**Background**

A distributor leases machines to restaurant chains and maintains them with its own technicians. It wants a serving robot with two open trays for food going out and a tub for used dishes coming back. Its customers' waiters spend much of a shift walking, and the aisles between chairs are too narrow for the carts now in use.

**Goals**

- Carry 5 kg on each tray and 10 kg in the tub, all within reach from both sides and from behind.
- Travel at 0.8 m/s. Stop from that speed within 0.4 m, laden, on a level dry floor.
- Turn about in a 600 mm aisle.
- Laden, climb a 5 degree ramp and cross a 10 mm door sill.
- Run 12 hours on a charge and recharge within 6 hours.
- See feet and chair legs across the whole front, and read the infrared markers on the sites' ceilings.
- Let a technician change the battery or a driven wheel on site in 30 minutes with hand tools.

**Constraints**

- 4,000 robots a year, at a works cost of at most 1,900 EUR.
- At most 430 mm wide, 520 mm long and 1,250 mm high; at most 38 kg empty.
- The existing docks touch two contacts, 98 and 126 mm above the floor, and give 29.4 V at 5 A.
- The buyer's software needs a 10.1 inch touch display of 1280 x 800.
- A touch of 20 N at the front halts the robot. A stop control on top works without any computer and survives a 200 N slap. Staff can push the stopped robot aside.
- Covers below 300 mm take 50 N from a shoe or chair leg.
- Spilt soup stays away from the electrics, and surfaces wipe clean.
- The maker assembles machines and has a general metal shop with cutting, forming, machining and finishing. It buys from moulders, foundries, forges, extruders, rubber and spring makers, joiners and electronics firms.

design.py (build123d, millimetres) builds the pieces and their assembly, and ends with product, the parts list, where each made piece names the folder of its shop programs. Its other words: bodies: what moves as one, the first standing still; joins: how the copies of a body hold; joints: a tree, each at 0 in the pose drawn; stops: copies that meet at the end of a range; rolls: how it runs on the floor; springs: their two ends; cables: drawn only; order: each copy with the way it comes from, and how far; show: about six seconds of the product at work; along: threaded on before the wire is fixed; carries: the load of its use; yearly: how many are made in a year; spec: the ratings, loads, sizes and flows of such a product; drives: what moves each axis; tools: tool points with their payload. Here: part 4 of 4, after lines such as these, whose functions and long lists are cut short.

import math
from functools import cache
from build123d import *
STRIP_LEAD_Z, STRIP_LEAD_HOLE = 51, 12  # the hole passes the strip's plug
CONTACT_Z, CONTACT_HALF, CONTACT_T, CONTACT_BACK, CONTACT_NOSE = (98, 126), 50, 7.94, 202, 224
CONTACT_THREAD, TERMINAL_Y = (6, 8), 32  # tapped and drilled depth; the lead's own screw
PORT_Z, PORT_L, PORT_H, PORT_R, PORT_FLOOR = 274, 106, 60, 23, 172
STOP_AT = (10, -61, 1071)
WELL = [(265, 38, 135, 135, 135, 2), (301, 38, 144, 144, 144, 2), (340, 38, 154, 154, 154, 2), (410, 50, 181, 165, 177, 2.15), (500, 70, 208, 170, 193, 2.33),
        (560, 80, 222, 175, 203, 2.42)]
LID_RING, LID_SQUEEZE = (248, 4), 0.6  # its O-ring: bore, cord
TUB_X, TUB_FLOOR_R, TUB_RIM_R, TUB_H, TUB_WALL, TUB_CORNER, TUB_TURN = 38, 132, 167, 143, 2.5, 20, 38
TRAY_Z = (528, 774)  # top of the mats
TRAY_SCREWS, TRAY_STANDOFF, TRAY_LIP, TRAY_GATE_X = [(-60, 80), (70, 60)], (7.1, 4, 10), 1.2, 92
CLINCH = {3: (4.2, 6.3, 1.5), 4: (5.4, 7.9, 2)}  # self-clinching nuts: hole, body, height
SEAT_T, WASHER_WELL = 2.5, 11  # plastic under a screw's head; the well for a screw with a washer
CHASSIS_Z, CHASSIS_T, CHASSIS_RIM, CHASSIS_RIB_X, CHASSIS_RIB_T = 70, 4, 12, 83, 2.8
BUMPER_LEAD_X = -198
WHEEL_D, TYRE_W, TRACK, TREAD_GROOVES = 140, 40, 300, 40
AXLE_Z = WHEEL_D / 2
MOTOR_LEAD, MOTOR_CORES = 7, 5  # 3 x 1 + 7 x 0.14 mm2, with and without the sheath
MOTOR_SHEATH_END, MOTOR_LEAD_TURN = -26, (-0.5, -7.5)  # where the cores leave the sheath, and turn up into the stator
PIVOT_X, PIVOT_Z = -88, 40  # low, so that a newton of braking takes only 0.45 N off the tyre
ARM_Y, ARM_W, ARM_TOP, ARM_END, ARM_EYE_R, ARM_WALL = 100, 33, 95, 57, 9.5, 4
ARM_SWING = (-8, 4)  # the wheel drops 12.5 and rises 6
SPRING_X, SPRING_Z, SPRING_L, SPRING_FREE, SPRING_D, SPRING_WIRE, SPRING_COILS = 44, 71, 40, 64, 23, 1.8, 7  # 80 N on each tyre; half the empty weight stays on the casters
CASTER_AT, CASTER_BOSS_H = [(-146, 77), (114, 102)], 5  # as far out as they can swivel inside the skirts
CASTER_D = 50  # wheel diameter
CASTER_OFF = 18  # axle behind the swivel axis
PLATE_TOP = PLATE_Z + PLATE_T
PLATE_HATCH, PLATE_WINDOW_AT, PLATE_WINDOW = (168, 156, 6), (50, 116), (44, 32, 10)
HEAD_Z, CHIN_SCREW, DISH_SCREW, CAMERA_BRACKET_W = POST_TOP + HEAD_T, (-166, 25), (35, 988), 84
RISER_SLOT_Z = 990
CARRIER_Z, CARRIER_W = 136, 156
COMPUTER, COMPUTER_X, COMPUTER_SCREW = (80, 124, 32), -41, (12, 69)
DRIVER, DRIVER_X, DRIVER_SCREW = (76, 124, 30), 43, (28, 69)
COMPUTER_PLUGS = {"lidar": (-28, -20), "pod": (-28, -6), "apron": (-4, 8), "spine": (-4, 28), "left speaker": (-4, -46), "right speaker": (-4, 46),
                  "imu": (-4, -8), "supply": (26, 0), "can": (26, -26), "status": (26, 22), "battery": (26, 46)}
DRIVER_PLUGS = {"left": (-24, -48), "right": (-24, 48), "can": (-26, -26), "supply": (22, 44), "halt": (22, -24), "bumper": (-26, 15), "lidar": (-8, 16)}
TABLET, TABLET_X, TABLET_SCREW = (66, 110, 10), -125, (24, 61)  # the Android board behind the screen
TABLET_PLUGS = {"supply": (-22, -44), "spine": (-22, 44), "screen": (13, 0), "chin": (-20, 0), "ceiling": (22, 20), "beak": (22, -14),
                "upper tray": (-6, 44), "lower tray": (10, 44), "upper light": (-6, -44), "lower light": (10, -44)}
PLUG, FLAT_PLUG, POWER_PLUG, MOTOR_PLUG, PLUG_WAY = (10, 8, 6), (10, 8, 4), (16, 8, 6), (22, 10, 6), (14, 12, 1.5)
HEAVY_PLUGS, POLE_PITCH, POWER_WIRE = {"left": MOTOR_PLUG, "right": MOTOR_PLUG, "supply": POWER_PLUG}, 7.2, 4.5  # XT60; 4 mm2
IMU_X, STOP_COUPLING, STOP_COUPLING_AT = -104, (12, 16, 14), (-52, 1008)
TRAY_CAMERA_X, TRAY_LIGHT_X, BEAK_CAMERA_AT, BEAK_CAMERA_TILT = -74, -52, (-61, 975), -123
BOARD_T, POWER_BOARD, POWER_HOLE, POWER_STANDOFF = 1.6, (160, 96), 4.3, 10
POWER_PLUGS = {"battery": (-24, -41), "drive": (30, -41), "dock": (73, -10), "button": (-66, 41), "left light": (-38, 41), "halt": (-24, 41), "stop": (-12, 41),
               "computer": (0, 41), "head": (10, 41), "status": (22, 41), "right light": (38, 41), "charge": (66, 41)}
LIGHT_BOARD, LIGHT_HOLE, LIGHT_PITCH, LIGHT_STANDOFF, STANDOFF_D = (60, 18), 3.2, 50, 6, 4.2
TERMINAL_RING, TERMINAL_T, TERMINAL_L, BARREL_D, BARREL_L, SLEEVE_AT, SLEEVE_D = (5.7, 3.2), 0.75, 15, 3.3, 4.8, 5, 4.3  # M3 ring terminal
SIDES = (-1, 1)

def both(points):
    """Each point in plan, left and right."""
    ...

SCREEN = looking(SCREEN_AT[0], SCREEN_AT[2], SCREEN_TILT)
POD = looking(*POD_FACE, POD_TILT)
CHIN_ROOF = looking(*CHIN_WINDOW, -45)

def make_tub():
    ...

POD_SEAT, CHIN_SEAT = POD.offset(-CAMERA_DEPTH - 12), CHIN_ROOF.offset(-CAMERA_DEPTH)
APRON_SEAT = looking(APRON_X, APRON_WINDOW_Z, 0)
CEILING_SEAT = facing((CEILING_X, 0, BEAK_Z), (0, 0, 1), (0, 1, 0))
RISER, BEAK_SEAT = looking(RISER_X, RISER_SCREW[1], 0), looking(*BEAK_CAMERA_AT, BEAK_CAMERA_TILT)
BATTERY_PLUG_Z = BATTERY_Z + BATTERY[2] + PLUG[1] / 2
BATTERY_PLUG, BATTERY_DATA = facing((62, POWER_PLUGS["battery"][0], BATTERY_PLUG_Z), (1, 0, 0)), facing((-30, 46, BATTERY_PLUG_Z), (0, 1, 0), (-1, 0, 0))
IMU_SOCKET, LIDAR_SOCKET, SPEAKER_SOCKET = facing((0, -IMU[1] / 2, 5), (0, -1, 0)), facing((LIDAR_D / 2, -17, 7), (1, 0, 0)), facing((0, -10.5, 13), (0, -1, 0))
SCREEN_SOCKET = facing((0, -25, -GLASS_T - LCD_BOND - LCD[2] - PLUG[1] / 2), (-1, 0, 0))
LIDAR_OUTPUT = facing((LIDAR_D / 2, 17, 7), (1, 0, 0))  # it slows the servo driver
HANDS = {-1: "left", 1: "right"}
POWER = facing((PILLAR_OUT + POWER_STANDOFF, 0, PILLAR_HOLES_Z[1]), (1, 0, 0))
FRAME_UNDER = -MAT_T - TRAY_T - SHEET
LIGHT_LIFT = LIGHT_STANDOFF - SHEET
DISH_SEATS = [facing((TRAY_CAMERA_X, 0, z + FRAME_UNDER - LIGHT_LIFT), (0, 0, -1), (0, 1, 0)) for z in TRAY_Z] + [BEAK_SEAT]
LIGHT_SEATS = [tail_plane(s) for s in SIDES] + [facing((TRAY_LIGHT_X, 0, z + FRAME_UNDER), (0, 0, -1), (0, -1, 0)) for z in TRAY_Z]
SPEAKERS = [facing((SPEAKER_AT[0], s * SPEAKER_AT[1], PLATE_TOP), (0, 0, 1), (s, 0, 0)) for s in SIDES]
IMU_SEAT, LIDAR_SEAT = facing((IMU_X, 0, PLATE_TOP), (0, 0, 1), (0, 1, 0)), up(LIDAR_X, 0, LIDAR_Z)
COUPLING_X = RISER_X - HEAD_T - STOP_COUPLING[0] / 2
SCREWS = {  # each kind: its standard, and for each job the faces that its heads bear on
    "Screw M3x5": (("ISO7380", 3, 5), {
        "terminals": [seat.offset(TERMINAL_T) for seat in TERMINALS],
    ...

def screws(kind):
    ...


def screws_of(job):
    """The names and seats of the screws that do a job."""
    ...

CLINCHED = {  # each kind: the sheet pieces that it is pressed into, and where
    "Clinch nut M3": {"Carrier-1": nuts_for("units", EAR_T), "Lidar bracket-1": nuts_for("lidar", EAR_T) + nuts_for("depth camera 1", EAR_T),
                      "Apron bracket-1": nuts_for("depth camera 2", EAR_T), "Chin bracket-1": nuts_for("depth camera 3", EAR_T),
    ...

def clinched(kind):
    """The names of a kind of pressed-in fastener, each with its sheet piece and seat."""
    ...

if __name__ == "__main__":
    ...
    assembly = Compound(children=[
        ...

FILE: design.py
        Location((TUB_X, 0, WELL[0][0]), (0, 0, TUB_TURN)) * make_tub(),  # Tub-1
        *screws("Screw M3x5"),  # Screw M3x5
        *screws("Screw M3x8"),  # Screw M3x8
        *screws("Screw M4x8"),  # Screw M4x8
        *screws("Screw M4x10"),  # Screw M4x10
        *screws("Screw M4x12"),  # Screw M4x12
        *screws("Washer screw M4x12"),  # Washer screw M4x12
        *screws("Cap screw M4x16"),  # Cap screw M4x16
        *screws("Cap screw M5x80"),  # Cap screw M5x80
        *screws("Screw M6x12"),  # Screw M6x12
        *screws("Cap screw M6x20"),  # Cap screw M6x20
        *screws("Tapping screw"),  # Tapping screw
    ])


# ================================================================ the product
WHITE, YELLOW, GREY, TRAY_GREY, BLACK = "#f1f0f2 plastic", "#f5b511 plastic", "#77787a plastic", "#a3a59b plastic", "#0c0c10 plastic"
UP, DOWN, AHEAD, BEHIND = (0, 0, 1), (0, 0, -1), (-1, 0, 0), (1, 0, 0)

MADE = [
    ("ABS", WHITE, ["Front shell", "Rear collar", "Beak cover", "Port bezel"]),
    ("ABS", YELLOW, ["Spine liner", "Deck", "Well lid", "Waist band", "Slot roof"]),
    ("ABS", BLACK, ["Front panel"]),
    ("ABS", GREY, ["Front skirt", "Rear skirt"]),
    ("ABS", TRAY_GREY, ["Tray pan", "Tray top"]),
    ("silicone", TRAY_GREY, ["Tray mat"]),
    ("PP", "#85837b plastic", ["Tub"]),
    ("TPE", WHITE, ["Port cover"]),
    ("PC", "#7db8ff plastic", ["Left tail lens", "Right tail lens"]),
    ("acrylic", "#161a24 plastic", ["Front window", "Camera window", "Ceiling window"]),  # clear to infrared
    ("acrylic", "clear", ["Tray window"]),
    ("rubber EPDM", "#85878a plastic", ["Bumper"]),
    ("foam", "black rubber", ["Battery foam"]),
    ("rubber NR", "black rubber", ["Tyre", "Stop ring", "Battery pad"]),
    ("aluminium A380", "aluminium", ["Chassis", "Swing arm", "Hub", "Hub cover"]),
    ("aluminium 6063-T6", "aluminium", ["Pillar", "Post"]),
    ("aluminium 6061-T6", "aluminium", ["Axle clamp"]),
    ("steel C45", "steel", ["Axle"]),
    ("stainless steel 303", "stainless steel", ["Pivot pin"]),
    ("free-cutting steel 11SMnPb30", "zinc steel", ["Spring post"]),
    ("spring steel", "steel", ["Spring"]),
    ("mild steel S235", "black paint", ["Belly plate"]),
    ("mild steel S235", "zinc steel", ["Deck plate", "Battery strap", "Carrier", "Lidar bracket", "Apron bracket", "Collar bracket", "Port bracket", "Light bracket",
                                       "Crossbar", "Chin bracket", "Dish camera bracket"]),
    ("structural steel S355", "zinc steel", ["Tray frame"]),
    ("aluminium 5052-H32", "aluminium", ["Head bracket", "Beak bracket"]),
    ("brass C260", "chrome", ["Dock contact"]),
    ("PVC", "black plastic", ["Contact block"]),
    ("FR4", "green", ["Power board", "Light board"]),
    ("foam", "black rubber", ["Screen tape"]),  # closed-cell acrylic, adhesive on both sides
]


def unit(name, grams, finish="black plastic", material="ABS", threads=()):
    listed = [{"male": male, "d": d, "pitch": pitch, "from": [0, 0, start], "to": [0, 0, end]} for male, d, pitch, start, end in threads]
    return {"bought": name, "grams": grams, "finish": finish, "material": material, **({"threads": listed} if listed else {})}


CASTER = "swivel castor, top plate 54 x 54, 50 x 18 rubber, 18 offset, 35 kg"
MOTOR = "frameless outer-rotor brushless motor 106 x 25, 24 V 100 W, 4 N m rated, 12 N m peak, Hall sensors"
ENCODER = "magnetic encoder ring and reader 42, 4096 counts"
DISPLAY = "10.1 inch touch display 1280 x 800 with bonded cover glass, 12 V 4 W"
STOP = "emergency stop button 16 mm, 30 mm fluted head, twist release, 2 NC, with a 150 mm lead and a locking plug"
TERMINAL = "crimp ring terminal M3, red, 0.5-1.5 mm2"
BOUGHT = {
    "Caster plate": unit(CASTER, 70, "zinc steel", "steel"),
    "Caster fork": unit(CASTER, 76, "zinc steel", "steel"),
    "Caster wheel": unit(CASTER, 30, "grey", "rubber"),
    "Bush": unit("flanged plain bush 8 x 10 x 5.5, flange 15, plastic", 0.4, material="acetal (POM)"),
    "Retaining clip": {"bought": "DIN6799 6"},
    "Spring cap": unit("large or penny washer M5, 25 x 1.5, zinc steel", 5.5, "zinc steel", "steel"),
    "Motor stator": unit(MOTOR, 820, "copper", "steel"),
    "Motor rotor": unit(MOTOR, 320, "steel", "steel"),
    "Encoder ring": unit(ENCODER, 6, "blackened steel", "steel"),
    "Encoder reader": unit(ENCODER, 4),
    "Bearing inner ring": {"bought": "BEARING 6002"},
    "Bearing outer ring": {"bought": "BEARING 6002"},  # 6002-2RS; balls and seals are drawn with this ring
    "Battery": unit("lithium-ion battery pack 7S8P 25.9 V 20.8 Ah with protection board, thermistor and RS-485 charge gauge", 3200, "#2458a8 plastic"),
    "Navigation computer": unit("fanless Linux computer 12 V 8 W with CAN, RS-485, digital inputs, USB, Ethernet and audio", 420, "black paint", "aluminium"),
    "Servo driver": unit("dual brushless servo driver 24 V, 2 x 15 A peak, CAN, halt, limit and slow-speed inputs", 380, "aluminium", "aluminium"),
    "Android computer": unit("Android computer 12 V 4 W, 2 GB, 16 GB, with Wi-Fi antenna", 120, "aluminium", "aluminium"),
    "Lidar": unit("time-of-flight lidar scanner 20 m, 5 V 1.5 W, with a switching output for a set field", 130),
    "Depth camera": unit("stereo depth camera module, USB 5 V 1 W", 30),
    "Dish camera": unit("binocular camera module, USB 5 V 0.5 W", 14),
    "Ceiling camera": unit("infrared camera module 120 degrees, USB 5 V 1 W", 28),
    "Inertial unit": unit("six-axis inertial unit, 5 V", 18),
    "Speaker": unit("loudspeaker 40 mm with two ears, 4 ohm 3 W", 36, material="steel"),
    "Safety edge": unit("pressure-sensitive safety edge strip 16 x 1, 5 N, with 8.2 k end resistor", 14, "black rubber", "rubber"),
    "Screen glass": unit(DISPLAY, 165, "clear", "glass"),
    "Screen panel": unit(DISPLAY, 275, "#27467f plastic", "glass"),
    "Stop button body": unit(STOP, 10, threads=[(True, 16, 1, -9.5, -0.5)]),
    "Stop button head": unit(STOP, 8, "#d01c1c plastic"),
    "Stop coupling": unit("locking wire-to-wire coupling, 4 poles, on a self-adhesive base", 3, material="PA6"),
    "Power button": unit("latching panel push switch 16 mm, 36 V 3 A", 16, "stainless steel", "steel", [(True, 16, 1, -14, -0.5)]),
    "Charging socket": unit("GX16 panel socket, 3 pins, 7 A", 14, "chrome", "zinc", [(True, 16, 1, -14, -0.5)]),
    "Panel nut": unit("panel nut M16 x 1, 19 across flats", 3, "chrome", "brass", [(False, 16, 1, 0, 3)]),
    "Board standoff": unit("male-female hexagon standoff M4 x 10 + 8, 7 across flats, brass", 3.61, "brass", "brass", [(True, 4, 0.7, -1.05, -8), (False, 4, 0.7, 10, 2)]),
    "Clinch standoff": {"bought": f"STANDOFF M3x{LIGHT_STANDOFF}"},
    "Tray standoff": {"bought": f"STANDOFF M{TRAY_STANDOFF[1]}x{TRAY_STANDOFF[2]}"},
    **{f"Clinch nut M{thread}": {"bought": f"CLINCH M{thread}"} for thread in CLINCH},
    "Grommet": unit("rubber grommet for a 25 mm hole, 25 x 19, 2 mm panel", 3, "black rubber", "rubber") | {"flexible": True},
    "Axle grommet": unit("rubber sleeve grommet for an 8.5 mm bore and a 7 mm lead", 0.2, "black rubber", "rubber"),
    "Lead seal": unit("neutral-cure silicone sealant, poured round the lead", 0.15, "grey rubber", "silicone"),
    "Deck seal": unit("food-safe MS polymer sealant, poured into the seam", 2, "white rubber", "rubber"),
    "Lid ring": {"bought": f"ORING {LID_RING[0]}x{LID_RING[1]}"},  # silicone, 40 Shore A
    "Snap bushing": unit("nylon snap bushing for a 24 mm hole, 20 mm bore, 5 mm panel", 1.5, material="PA6"),
    "Cable saddle": unit("self-adhesive nylon wire saddle 32 x 21", 1, "white plastic", "PA6"),
    "Ring terminal": unit(TERMINAL, 0.42, "tin", "copper, tinned"),
    "Terminal sleeve": unit(TERMINAL, 0.08, "red plastic", "pvc"),
    **{kind: {"bought": f"{standard} {'M' * (standard != 'TAPPING')}{d}x{length}"} for kind, ((standard, d, length), _) in SCREWS.items()},
    "Washer screw M4x12": unit("hexagon socket button head screw M4 x 12 with captive 10 mm washer and nylon patch", 2, "zinc steel", "steel", [(True, 4, 0.7, 0, -12)]),
}


def all_of(name, count):
    return [f"{name}-{k}" for k in range(1, count + 1)]


def put(names, way=None, travel=60):
    return {"put": [names] if isinstance(names, str) else names, **({"from": [round(v, 4) for v in way], "travel": travel} if way else {})}


def fasten(job, travel=22):
    """The steps that drive a job's screws, one for each way that they point."""
    ways = {}
    for name, seat in screws_of(job).items():
        ways.setdefault(tuple(round(v, 4) + 0 for v in seat.z_dir), []).append(name)
    return [put(names, way, travel) for way, names in ways.items()]


def group(name, *steps):
    return {"group": name, "steps": list(steps)}


def pressed(sheet):
    """The steps that press nuts and standoffs into a sheet piece; a standoff goes in through the sheet."""
    ways = {}
    for kind in CLINCHED:
        for name, host, seat in clinched(kind):
            if host == sheet:
                ways.setdefault(tuple(round(v, 4) + 0 for v in seat.z_dir * (1 if "nut" in kind else -1)), []).append(name)
    return [put(sheet), *(put(names, way, 1.5 if "nut" in names[0] else 10) for way, names in ways.items())]


def fitted(name, way, travel, *steps):
    """A group that is built aside, and then put in."""
    return [group(name, *steps), put(f"@{name}", way, travel)]


bodies, joints, stops, springs, drives = {"frame": []}, [], [], [], []
joins = [
    ["Battery pad-1", "Belly plate-1", "glue"], ["Battery foam-1", "Battery strap-1", "glue"], ["Bumper-1", "Front skirt-1", "glue"], ["Safety edge-1", "Front skirt-1", "glue"],
    ["Left tail lens-1", "Waist band-1", "glue"], ["Right tail lens-1", "Waist band-1", "glue"],
    ["Front window-1", "Front shell-1", "glue"], ["Camera window-1", "Front skirt-1", "glue"], ["Camera window-2", "Front panel-1", "glue"],
    ["Ceiling window-1", "Beak cover-1", "glue"], ["Stop coupling-1", "Head bracket-1", "glue"],
    ["Screen tape-1", "Front panel-1", "glue"], ["Screen glass-1", "Screen tape-1", "glue"], ["Screen panel-1", "Screen glass-1", "glue"],
    *(["Deck seal-1", name, "glue"] for name in ("Deck-1", "Front shell-1", "Rear collar-1")),
    ["Lid ring-1", "Well lid-1", "press"], ["Well lid-1", "Deck-1", "rests"], ["Tub-1", "Well lid-1", "rests"],
    *([name, sheet, "press"] for kind in CLINCHED for name, sheet, _ in clinched(kind)),
    ["Grommet-1", "Lidar bracket-1", "snap"], *([name, "Head bracket-1", "snap"] for name in all_of("Snap bushing", 2)), ["Snap bushing-3", "Chassis-1", "snap"],
    *([f"Cable saddle-{k + 1}", f"Crossbar-{k // 2 + 1}", "glue"] for k in range(6)),
]
running_gear = []
for k, side in enumerate(SIDES, 1):
    hand, out, inward = HANDS[side], (0, side, 0), (0, -side, 0)
    inner, outer = ([f"Bearing {which} ring-{2 * k - 1 + i}" for i in (0, 1)] for which in ("inner", "outer"))
    bushes, clips = ([f"{name}-{2 * k - 1 + i}" for i in (0, 1)] for name in ("Bush", "Retaining clip"))
    bodies[f"{hand} arm"] = [*(f"{name}-{k}" for name in ("Swing arm", "Axle clamp", "Axle", "Axle grommet", "Lead seal", "Motor stator", "Encoder reader")), *bushes, *inner, *screws_of(f"clamp {k}")]
    bodies[f"{hand} wheel"] = [*(f"{name}-{k}" for name in ("Hub", "Hub cover", "Tyre", "Motor rotor", "Encoder ring")), *outer, *screws_of(f"hub {k}")]
    joins += [[f"Motor stator-{k}", f"Axle-{k}", "press"], [f"Motor rotor-{k}", f"Hub-{k}", "glue"], [f"Tyre-{k}", f"Hub-{k}", "glue"],
              [f"Encoder ring-{k}", f"Hub cover-{k}", "glue"], [f"Encoder reader-{k}", f"Motor stator-{k}", "glue"],
              [outer[0], f"Hub cover-{k}", "press"], [outer[1], f"Hub-{k}", "press"],
              *([name, f"Swing arm-{k}", "press"] for name in bushes), *([f"Stop ring-{i}", f"Spring post-{k}", "press"] for i in (k, k + 2)),
              [f"Axle grommet-{k}", f"Axle-{k}", "press"], [f"Lead seal-{k}", f"Axle-{k}", "glue"],
              [f"Tray window-{k}", f"Tray pan-{k}", "glue"], [f"Tray top-{k}", f"Tray pan-{k}", "glue"], [f"Tray mat-{k}", f"Tray top-{k}", "rests"]]
    joints += [{"name": f"{hand} suspension", "type": "hinge", "on": "frame", "moves": f"{hand} arm", "at": [PIVOT_X, side * ARM_Y, PIVOT_Z], "axis": [0, -1, 0],
                "range": list(ARM_SWING)},  # below 0 the wheel follows a dip in the floor
               {"name": f"{hand} wheel", "type": "hinge", "on": f"{hand} arm", "moves": f"{hand} wheel", "at": [0, side * TRACK / 2, AXLE_Z], "axis": [0, -1, 0]}]
    bodies[f"{hand} port cover"] = [f"Port cover-{k}"]  # a soft plug, pulled out by its tab
    joints.append({"name": f"{hand} port cover", "type": "slide", "on": "frame", "moves": f"{hand} port cover", "at": [0, side * PORT_FLOOR, PORT_Z], "axis": list(out),
                   "range": [0, 30], "loose": True, "comes_out": True, "holds_by": [f"Port cover-{k}", f"Port bezel-{k}"]})
    stops += [{"joint": f"{hand} suspension", "at": at, "between": [f"Swing arm-{k}", f"Stop ring-{i}"]} for at, i in zip(ARM_SWING, (k, k + 2))]
    springs.append({"copy": f"Spring-{k}", "from": [f"{hand} arm", [SPRING_X, side * ARM_Y, SPRING_Z]], "to": ["frame", [SPRING_X, side * ARM_Y, SPRING_Z + SPRING_L]]})
    drives.append({"joint": f"{hand} wheel", "by": [f"Motor stator-{k}", f"Motor rotor-{k}"], "rated": 4, "peak": 12, "speed": 660, "brake": False})
    running_gear += [
        group(f"{hand} stator", put(f"Axle-{k}"), put(f"Motor stator-{k}", out), {"put": [f"Lead seal-{k}"], "in_place": "poured"}, put(f"Axle grommet-{k}", inward),
              put(f"Encoder reader-{k}", inward)),
        group(f"{hand} hub cover", put(f"Hub cover-{k}"), put([inner[0], outer[0]], out), put(f"Encoder ring-{k}", out)),  # bearings are pressed in by their outer rings
        group(f"{hand} motor", put(f"Hub-{k}"), put([inner[1], outer[1]], inward), put(f"Tyre-{k}", out), put(f"Motor rotor-{k}", inward), put(f"@{hand} stator", inward),
              put(f"@{hand} hub cover", inward), *fasten(f"hub {k}")),
        group(f"{hand} swing arm", put(f"Swing arm-{k}"), put(bushes[0], (0, -1, 0)), put(bushes[1], (0, 1, 0))),
        put(f"Stop ring-{k}", UP), put(f"@{hand} swing arm", UP), put(f"Pivot pin-{k}", out, 80), put(clips, DOWN),
        put(f"@{hand} motor", DOWN, 120), put(f"Axle clamp-{k}", DOWN), *fasten(f"clamp {k}"),
        group(f"{hand} spring post", put(f"Spring post-{k}"), put(f"Stop ring-{k + 2}", DOWN)), put(f"@{hand} spring post", UP, 80),
    ]
for k, (x, y) in enumerate(both(CASTER_AT), 1):
    bodies[f"caster fork {k}"], bodies[f"caster wheel {k}"] = [f"Caster fork-{k}"], [f"Caster wheel-{k}"]
    joints += [{"name": f"caster swivel {k}", "type": "hinge", "on": "frame", "moves": f"caster fork {k}", "at": [x, y, CHASSIS_Z], "axis": [0, 0, 1]},
               {"name": f"caster roll {k}", "type": "hinge", "on": f"caster fork {k}", "moves": f"caster wheel {k}", "at": [x + CASTER_OFF, y, CASTER_D / 2], "axis": [0, -1, 0]}]
    running_gear.append(put([f"Caster {part}-{k}" for part in ("plate", "fork", "wheel")], DOWN))
    running_gear += [{"put": list(screws_of("casters"))[4 * k - 4 + i:4 * k:2], "path": [[0, 0, -14], [0, 3 * side, -70]]} for i, side in enumerate(SIDES)]
bodies["stop button"] = ["Stop button head-1"]
joints.append({"name": "stop button", "type": "slide", "on": "frame", "moves": "stop button", "at": list(STOP_AT), "axis": [0, 0, -1], "range": [0, 4],
               "holds_by": ["Stop button body-1", "Stop button head-1"]})  # it latches inside and is twisted to release; only the stroke is listed

# Service: battery, hub motors, casters and both skirts are unscrewed from below; the fuses and the power board lie behind the rear skirt.
# Computer, servo driver and the plugs of motors and bumper lie under the well's lid.
# With the trays off, a long driver reaches the front panel's four screws through the liner's slots; the panel comes away on the loop of the screen's lead,
# and opens spine and head, where the stop button is unplugged.
order = [
    put("Chassis-1"), put("Snap bushing-3", UP), put(all_of("Pillar", 4), UP), *fasten("pillars"),
    *running_gear, put(all_of("Spring", 2), UP), put(all_of("Spring cap", 2), UP), *fasten("springs", 90),
    *fitted("battery strap", UP, 160, put("Battery strap-1"), put("Battery foam-1", DOWN)), *fasten("strap"),
    *fitted("carrier", UP, 100, *pressed("Carrier-1")), *fasten("carrier"), put(["Navigation computer-1", "Servo driver-1"], UP, 100), *fasten("units"),
    put(all_of("Board standoff", 4), BEHIND), put("Power board-1", BEHIND), *fasten("power board"),
    *fitted("lidar bracket", AHEAD, 60, *pressed("Lidar bracket-1"), put("Grommet-1", BEHIND)), *fasten("lidar bracket"),
    put("Lidar-1", UP), *fasten("lidar"), put("Depth camera-1", POD.z_dir), *fasten("depth camera 1"),
    *fitted("dock contacts", UP, 60, put("Contact block-1"), put(all_of("Dock contact", 2), BEHIND), *fasten("contacts"),
            *(put([f"Ring terminal-{k}", f"Terminal sleeve-{k}"], AHEAD) for k in (1, 2)), *fasten("terminals")),
    *fasten("contact block"),
    *fitted("waist band", UP, 100, put("Waist band-1"), put(["Left tail lens-1", "Right tail lens-1"], BEHIND, 90)),
    *(group(f"tail light {k}", *pressed(f"Light bracket-{k}"), put(f"Light board-{k}", seat.z_dir), *fasten(f"light {k}")) for k, seat in enumerate(LIGHT_SEATS[:2], 1)),
    *fitted("spine frame", UP, 60, put("Deck plate-1"), put(all_of("Post", 2), UP), *fasten("posts"), put("Slot roof-1", DOWN), *fasten("roof"),
            put("@tail light 1", DOWN), put("@tail light 2", DOWN), *fasten("tail lights"), put(["Inertial unit-1", *all_of("Speaker", 2)], UP), *fasten("deck units")),
    *fasten("deck plate"), *fasten("band"),
    *fitted("apron bracket", UP, 60, *pressed("Apron bracket-1"), put("Depth camera-2", AHEAD), *fasten("depth camera 2")),
    *(step for k in (1, 2) for step in fitted(f"port bracket {k}", UP, 60, *pressed(f"Port bracket-{k}"))), put(all_of("Collar bracket", 4), UP), *fasten("brackets"),
    put(all_of("Crossbar", 3), AHEAD), *fasten("crossbars"), put(all_of("Cable saddle", 6), BEHIND),
    put("Head bracket-1", UP), *fasten("head bracket"), put(all_of("Snap bushing", 2), UP),
    put("Android computer-1", UP, 110), *fasten("tablet"), put("Stop coupling-1", AHEAD),
    *fitted("chin bracket", AHEAD, 60, *pressed("Chin bracket-1"), put("Depth camera-3", CHIN_ROOF.z_dir), *fasten("depth camera 3")), *fasten("chin bracket"),
    *fitted("dish camera bracket", BEHIND, 60, *pressed("Dish camera bracket-1"), put("Dish camera-3", BEAK_SEAT.z_dir), *fasten("dish camera 3")), *fasten("dish camera bracket"),
    put("Front shell-1", AHEAD, 260), *fasten("shell"), put("Front window-1", AHEAD),
    put("Rear collar-1", BEHIND, 240), *fasten("collar"),
    put("Port bezel-1", (0, -1, 0)), put("Port bezel-2", (0, 1, 0)), *fasten("ports"),
    put("Power button-1", (0, -1, 0)), put("Panel nut-1", (0, 1, 0), 30), put("Charging socket-1", (0, 1, 0)), put("Panel nut-2", (0, -1, 0), 30),
    {"put": ["Deck-1"], "path": [[4, 0, 150], [400, 0, 0]]}, *fasten("deck"), {"put": ["Deck seal-1"], "in_place": "poured"},
    *(step for k in (1, 2) for step in fitted(f"tray frame {k}", AHEAD, 300, *pressed(f"Tray frame-{k}"), put([f"Light board-{k + 2}", f"Dish camera-{k}"], DOWN),
                                              *fasten(f"light {k + 2}"), *fasten(f"dish camera {k}"))),
    *fasten("tray frames"),
    put("Spine liner-1", BEHIND, 360), *fasten("liner"),
    group("beak bracket", put("Beak bracket-1"), put("Ceiling camera-1", UP), *fasten("ceiling camera")),
    *fitted("beak", (0.7, 0, 0.7), 200, put("Beak cover-1"), put("Ceiling window-1", UP), put(["Stop button body-1", "Stop button head-1"], UP), put("Panel nut-3", DOWN),
            put("@beak bracket", DOWN, 110), *fasten("beak cover")),
    *fasten("beak"),
    *fitted("front panel", AHEAD, 200, put("Front panel-1"), put("Camera window-2", AHEAD), put("Screen tape-1", SCREEN.z_dir),
            put(["Screen glass-1", "Screen panel-1"], SCREEN.z_dir)), *fasten("panel"),
    *(step for k in (1, 2) for step in (
        *fitted(f"tray {k}", BEHIND, 360, put(f"Tray pan-{k}"), put(f"Tray window-{k}", UP), put(f"Tray top-{k}", UP)),
        *fasten(f"tray {k}", 60), {"put": [f"Tray mat-{k}"], "path": [[0, 0, 10], [360, 0, 0]]})),
    *fitted("front skirt", AHEAD, 240, put("Front skirt-1"), put("Camera window-1", POD.z_dir), put("Safety edge-1", AHEAD, 130), put("Bumper-1", AHEAD, 240)),
    put("Battery-1", DOWN, 120), *fitted("belly plate", DOWN, 60, put("Belly plate-1"), put("Battery pad-1", UP)), *fasten("belly"),
    put("Rear skirt-1", BEHIND, 240), *fasten("skirts", 60),
    put("Port cover-1", (0, -1, 0)), put("Port cover-2", (0, 1, 0)),
    group("well lid", put("Well lid-1"), put("Lid ring-1", DOWN)), {"put": ["@well lid"], "path": [[0, 0, 150], [400, 0, 0]]}, {"put": ["Tub-1"], "path": [[0, 0, 61], [400, 0, 0]]},
]


def lead(d, finish, *way, last=("frame", 0)):
    """A cable along a line of corners, each rounded to a little over three diameters. last: the body that carries its end, and how many points."""
    points = [Vector(*p) for p in way]
    runs = [(b - a).normalized() for a, b in zip(points, points[1:])]
    marks = [(points[0], runs[0])]
    for corner, before, after in zip(points[1:], runs, runs[1:]):
        cut = max(3.1 * d * math.tan(math.radians(before.get_angle(after)) / 2), d)
        marks += [(corner - before * cut, before), (corner + after * cut, after)]
    marks = [mark for mark, following in zip(marks, marks[1:] + [(points[-1],)]) if (mark[0] - following[0]).length > 1.5] + [(points[-1], runs[-1])]
    return {"d": d, "finish": finish,
            "through": [[last[0] if k >= len(marks) - last[1] else "frame", [round(v, 2) for v in p], [round(v, 3) for v in run]] for k, (p, run) in enumerate(marks)]}


def from_plug(unit_x, top, spot, z):
    """Straight up from a unit's plug to the height z."""
    return [(unit_x + spot[0], spot[1], height) for height in (top + PLUG[2], z)]


def computer(name, z):
    return from_plug(COMPUTER_X, CARRIER_Z + COMPUTER[2], COMPUTER_PLUGS[name], z)


def driver(name, z):
    return from_plug(DRIVER_X, CARRIER_Z + DRIVER[2], DRIVER_PLUGS[name], z)


def tablet(name, z):
    return from_plug(TABLET_X, HEAD_Z + TABLET[2], TABLET_PLUGS[name], z)


def power(name, x, aside=0):
    """Straight back from a socket of the power board to x."""
    socket = POWER.from_local_coords((POWER_PLUGS[name][0] + aside, POWER_PLUGS[name][1], BOARD_T + 2))
    return [tuple(socket), (x, socket.Y, socket.Z)]


def spine(x, y, z, top_x, top_y, top_z):
    """Up between the posts from the height z, and through the head bracket."""
    return [(x, y, z), (x, y, 850), (top_x, top_y, 915), (top_x, top_y, top_z)]


def light_plug(seat, run):
    return [tuple(seat.from_local_coords((0, -LIGHT_BOARD[1] / 2 - out, LIGHT_LIFT + BOARD_T + 2))) for out in (-1, run)]


def behind(seat, run, plug=PLUG):
    """Straight into the plug on a camera's back."""
    return [tuple(seat.offset(-depth).origin) for depth in (run, plug[2])]


def into(seat, socket, run):
    """Straight into the plug of a unit that stands on seat."""
    return [tuple(seat.from_local_coords(socket.offset(PLUG[2] + out).origin)) for out in (run, 0)]


def coupling(way, run):
    """Straight out of the stop button's coupling: way 1 toward the harness, way -1 through the button's plug."""
    (y, z), end = STOP_COUPLING_AT, STOP_COUPLING[1] / 2 + PLUG[2] * (way < 0)
    return [(COUPLING_X, y + way * (end + out), z) for out in (0, run)]


def in_axle(side, along, rise=0):
    return 0, side * (TRACK / 2 + along), AXLE_Z + rise


LIVE, RETURN, SIGNAL = "red rubber", "black rubber", "grey rubber"
POLES = [s * POLE_PITCH / 2 for s in SIDES]
TERMINAL_X = CONTACT_BACK - BARREL_D / 2
PORT_INSIDE = PORT_FLOOR + SEAT_T - 22
DISH_Z = [z + FRAME_UNDER - LIGHT_LIFT - BOARD_T - 2 for z in TRAY_Z]

# Supply rails
#   25.9 V, 30 A peak: battery -> 30 A fuse on the power board -> 30 A relay, closed after a precharge -> servo driver (two wires of 4 mm2)
#   12 V, 3 A: 5 A fuse -> step-down converter, enabled by the power button -> both computers, screen, pilot relay
#   5 V, 3 A: the same fuse -> second converter -> tail lights. Lidar, cameras, inertial unit and tray lights take 5 V from their computer's ports
#   29.4 V, 5 A: charging socket or dock contacts -> a 7 A fuse and a blocking diode each -> battery. The charger's plug grounds the halt input by its third pin
# Hub motors: servo driver, 2 x 15 A peak; one lead each with three phases, Hall and encoder wires, through the hollow axle. They brake electrically; there is no fan
# Stop button: one NC contact opens the servo driver's halt input, which brakes at 1 m/s2: 0.8 s and 0.33 m from full speed; laden, that takes a friction of 0.4.
#   The other drops the pilot relay; a capacitor holds the main relay for 1.5 s or more. Then the driver's supply is cut, and a resistor across it
#   loads the motors: the robot can be pushed aside, and doesn't run away on a ramp
# Safety edge: the servo driver's forward limit input, which brakes without a computer and still lets the robot back off
# Lidar's switching output: the servo driver's slow-speed input. It opens while anything is in the field; then, or if the wire breaks, the driver holds 0.1 m/s
# Navigation computer: CAN to the servo driver; the battery's gauge (charge, current, temperature); from the power board "drive live", "on the dock" and "charger in";
#   lidar, inertial unit, two depth cameras, speakers; Ethernet up the spine
# Android computer: screen, upper depth camera, ceiling camera, three dish cameras, tray lights
# Leads have as many cores as their units need, but for the single wires of battery, driver and dock; their plugs on the circuit boards are left off
cables = [
    *(lead(POWER_WIRE, colour, tuple(BATTERY_PLUG.from_local_coords((aside, 0, POWER_PLUG[2]))),
           *((x, BATTERY_PLUG.origin.Y + aside, z) for x, z in ((100, BATTERY_PLUG_Z), (100, 78), (154, 78))), *power("battery", 154, aside)[::-1])
      for colour, aside in zip((LIVE, RETURN), POLES)),
    *(lead(POWER_WIRE, colour, *power("drive", 156 - aside, aside), (156 - aside, 94 - aside, 106), (108, 94 - aside, 106), (65 + aside, 94 - aside, 196),
           *from_plug(DRIVER_X + aside, CARRIER_Z + DRIVER[2], DRIVER_PLUGS["supply"], 196)[::-1]) for colour, aside in zip((RETURN, LIVE), POLES)),
    *(lead(2.5, colour, *power("dock", 150, aside), *((x, TERMINAL_Y, z + TERMINAL_L + rise) for x, rise in ((180, 8), (TERMINAL_X, 8), (TERMINAL_X, 0))))
      for colour, aside, z in zip((RETURN, LIVE), (-2, 2), CONTACT_Z)),
    *(lead(d, LIVE, *power(name, 144), (144, s * 96, 178), *((PLATE_WINDOW_AT[0], s * PLATE_WINDOW_AT[1], z) for z in (178, 240)), (0, s * 140, 240), (0, s * 140, PORT_Z),
           (0, s * PORT_INSIDE, PORT_Z)) for name, d, s in (("button", 3, -1), ("charge", 4, 1))),
    *(lead(d, colour, *power(name, 144), (144, POWER_PLUGS[name][0], 210), *computer(socket, 200)[::-1])
      for d, colour, name, socket in ((3.5, LIVE, "computer", "supply"), (3.5, SIGNAL, "status", "status"))),
    lead(3.5, SIGNAL, *computer("battery", 190), (-30, 88, 190), *into(Plane.XY, BATTERY_DATA, 36)),
    lead(3.5, LIVE, *power("head", 144), (144, 10, 210), (72, 10, 210), (38, -30, 242), (-110, -30, 242), *spine(-156, -46, 242, -151, -77, 984), *tablet("supply", 984)[::-1]),
    lead(3.5, "yellow rubber", *power("stop", 144), (144, -12, 210), (72, -12, 210), (38, -40, 242), (-110, -40, 242), *spine(-156, -55, 242, -149, -86, 1000),
         (-125, -22, 1004), *coupling(1, 18)[::-1]),
    lead(3.5, "yellow rubber", *coupling(-1, 18), (-60, -80, STOP_COUPLING_AT[1]), (-25, STOP_AT[1], 1024), (*STOP_AT[:2], 1024), (*STOP_AT[:2], STOP_AT[2] - 28)),
    lead(3, "yellow rubber", *power("halt", 144), (144, DRIVER_PLUGS["halt"][1], 208), *driver("halt", 200)[::-1]),
    *(lead(2.5, SIGNAL, *power(f"{HANDS[s]} light", 156), (156, s * 60, 175), *light_plug(seat, 17)[::-1]) for s, seat in zip(SIDES, LIGHT_SEATS)),
    lead(3.5, SIGNAL, *computer("can", 192), *driver("can", 192)[::-1]),
    *(lead(MOTOR_LEAD, RETURN, *driver(HANDS[s], 195), (19, s * 93, 195), (19, s * 93, 138), (0, s * 68.5, 108), (0, s * 68.5, AXLE_Z), in_axle(s, MOTOR_SHEATH_END),
           last=(f"{HANDS[s]} arm", 2)) for s in SIDES),
    *(lead(MOTOR_CORES, RETURN, in_axle(s, MOTOR_SHEATH_END, MOTOR_LEAD_TURN[0]), *(in_axle(s, MOTOR_LEAD_TURN[1], rise) for rise in (MOTOR_LEAD_TURN[0], 15)),
           last=(f"{HANDS[s]} arm", 4)) for s in SIDES),
    lead(3.5, SIGNAL, *computer("lidar", 194), (-104, LIDAR_SOCKET.origin.Y, 194), *into(LIDAR_SEAT, LIDAR_SOCKET, 22)),
    lead(3, SIGNAL, *driver("lidar", 197), (-104, LIDAR_OUTPUT.origin.Y, 197), *into(LIDAR_SEAT, LIDAR_OUTPUT, 22)),
    lead(3.5, SIGNAL, *computer("pod", 190), (-96, -6, 190), (-96, -4, 126), *behind(POD_SEAT, 19)),
    lead(3, SIGNAL, *driver("bumper", 190), (-96, 15, 190), (-96, 5, 124), (-130, 5, 124), (-175, 0, 92), (BUMPER_LEAD_X, 0, 92), (BUMPER_LEAD_X, 0, STRIP_LEAD_Z),
         (-223.5, 0, STRIP_LEAD_Z)),
    lead(3.5, SIGNAL, *computer("apron", 240), (-135, 0, 240), *behind(APRON_SEAT, 22)),
    lead(3, SIGNAL, *computer("imu", PLATE_TOP + IMU_SOCKET.origin.Z), *into(IMU_SEAT, IMU_SOCKET, 14)),
    *(lead(3, SIGNAL, *computer(f"{HANDS[s]} speaker", 235), (-45, s * 70, 235), *into(seat, SPEAKER_SOCKET, 18)) for s, seat in zip(SIDES, SPEAKERS)),
    lead(5, "blue rubber", *computer("spine", 242), *spine(-156, 52, 242, -150, 81, 984), *tablet("spine", 984)[::-1]),
    *(lead(3.5, SIGNAL, (TRAY_CAMERA_X - FLAT_PLUG[1] / 2, 0, z), (-100, 0, z), *spine(-148, y, z - 6, *top), *tablet(name, top[2])[::-1])
      for name, z, y, top in zip(("lower tray", "upper tray"), (seat.origin.Z + FLAT_PLUG[2] / 2 for seat in DISH_SEATS), (44, 34), ((-140, 84, 992), (-142, 75, 982)))),
    *(lead(2.5, SIGNAL, *light_plug(seat, 13), (TRAY_LIGHT_X + 22, -42, z), *spine(-148, y, z, *top), *tablet(name, top[2])[::-1])
      for name, seat, z, y, top in zip(("lower light", "upper light"), LIGHT_SEATS[2:], DISH_Z, (-44, -36), ((-140, -83, 992), (-142, -75, 982)))),
    lead(3, SIGNAL, *tablet("chin", 984), (-165.4, 0, 984), *behind(CHIN_SEAT, 20)),
    lead(4, SIGNAL, *tablet("screen", 1006), (-100, 125, 1006), *into(SCREEN, SCREEN_SOCKET, 119)),  # 300 long: it is plugged in with the panel 200 off its seat
    lead(3.5, SIGNAL, *tablet("beak", RISER_SLOT_Z), *behind(BEAK_SEAT, 18, FLAT_PLUG)),
    lead(3.5, SIGNAL, *tablet("ceiling", RISER_SLOT_Z), (-55, 20, RISER_SLOT_Z), (-20, 0, 1036), *behind(CEILING_SEAT, 20)),
]

TRIP = 700
show = [
    {"light": True, "seconds": 0.4},
    {"move": {"roll": TRIP}, "seconds": 2.2},
    {"move": {"stop button": 4}, "seconds": 0.4},
    {"move": {"stop button": 0}, "seconds": 0.4},
    {"move": {"roll": TRIP - 4 * CASTER_OFF, **{f"caster swivel {k}": 180 for k in range(1, 5)}}, "seconds": 0.8},
    {"move": {"roll": 0}, "seconds": 2},
]

product = {
    "name": "Restaurant serving robot",
    "yearly": 4000,
    "pieces": {**{name: {"folder": name.lower().replace(" ", "_"), "material": material, "finish": finish} for material, finish, names in MADE for name in names}, **BOUGHT},
    "bodies": bodies,
    "joins": joins,
    "joints": joints,
    "stops": stops,
    "springs": springs,
    "drives": drives,
    "rolls": {"along": list(AHEAD), "wheels": [["left wheel", "Tyre-1"], ["right wheel", "Tyre-2"], *([f"caster roll {k}", f"Caster wheel-{k}"] for k in range(1, 5))]},
    "cables": cables,
    "order": order,
    "tools": [*({"on": f"Tray top-{k}", "at": [TUB_X, 0, z], "payload_kg": 5} for k, z in enumerate(TRAY_Z, 1)), {"on": "Well lid-1", "at": [TUB_X, 0, WELL[0][0]], "payload_kg": 10}],
    "carries": [{"on": ["Tray top-1"], "newtons": 49}, {"on": ["Tray top-2"], "newtons": 49}, {"on": ["Tub-1"], "newtons": 98}],
    "show": show,
    "spec": {"size": [468, 384, 1111], "grams": 34000, "volts": 25.9, "watts": 35, "run_hours": 12},
}
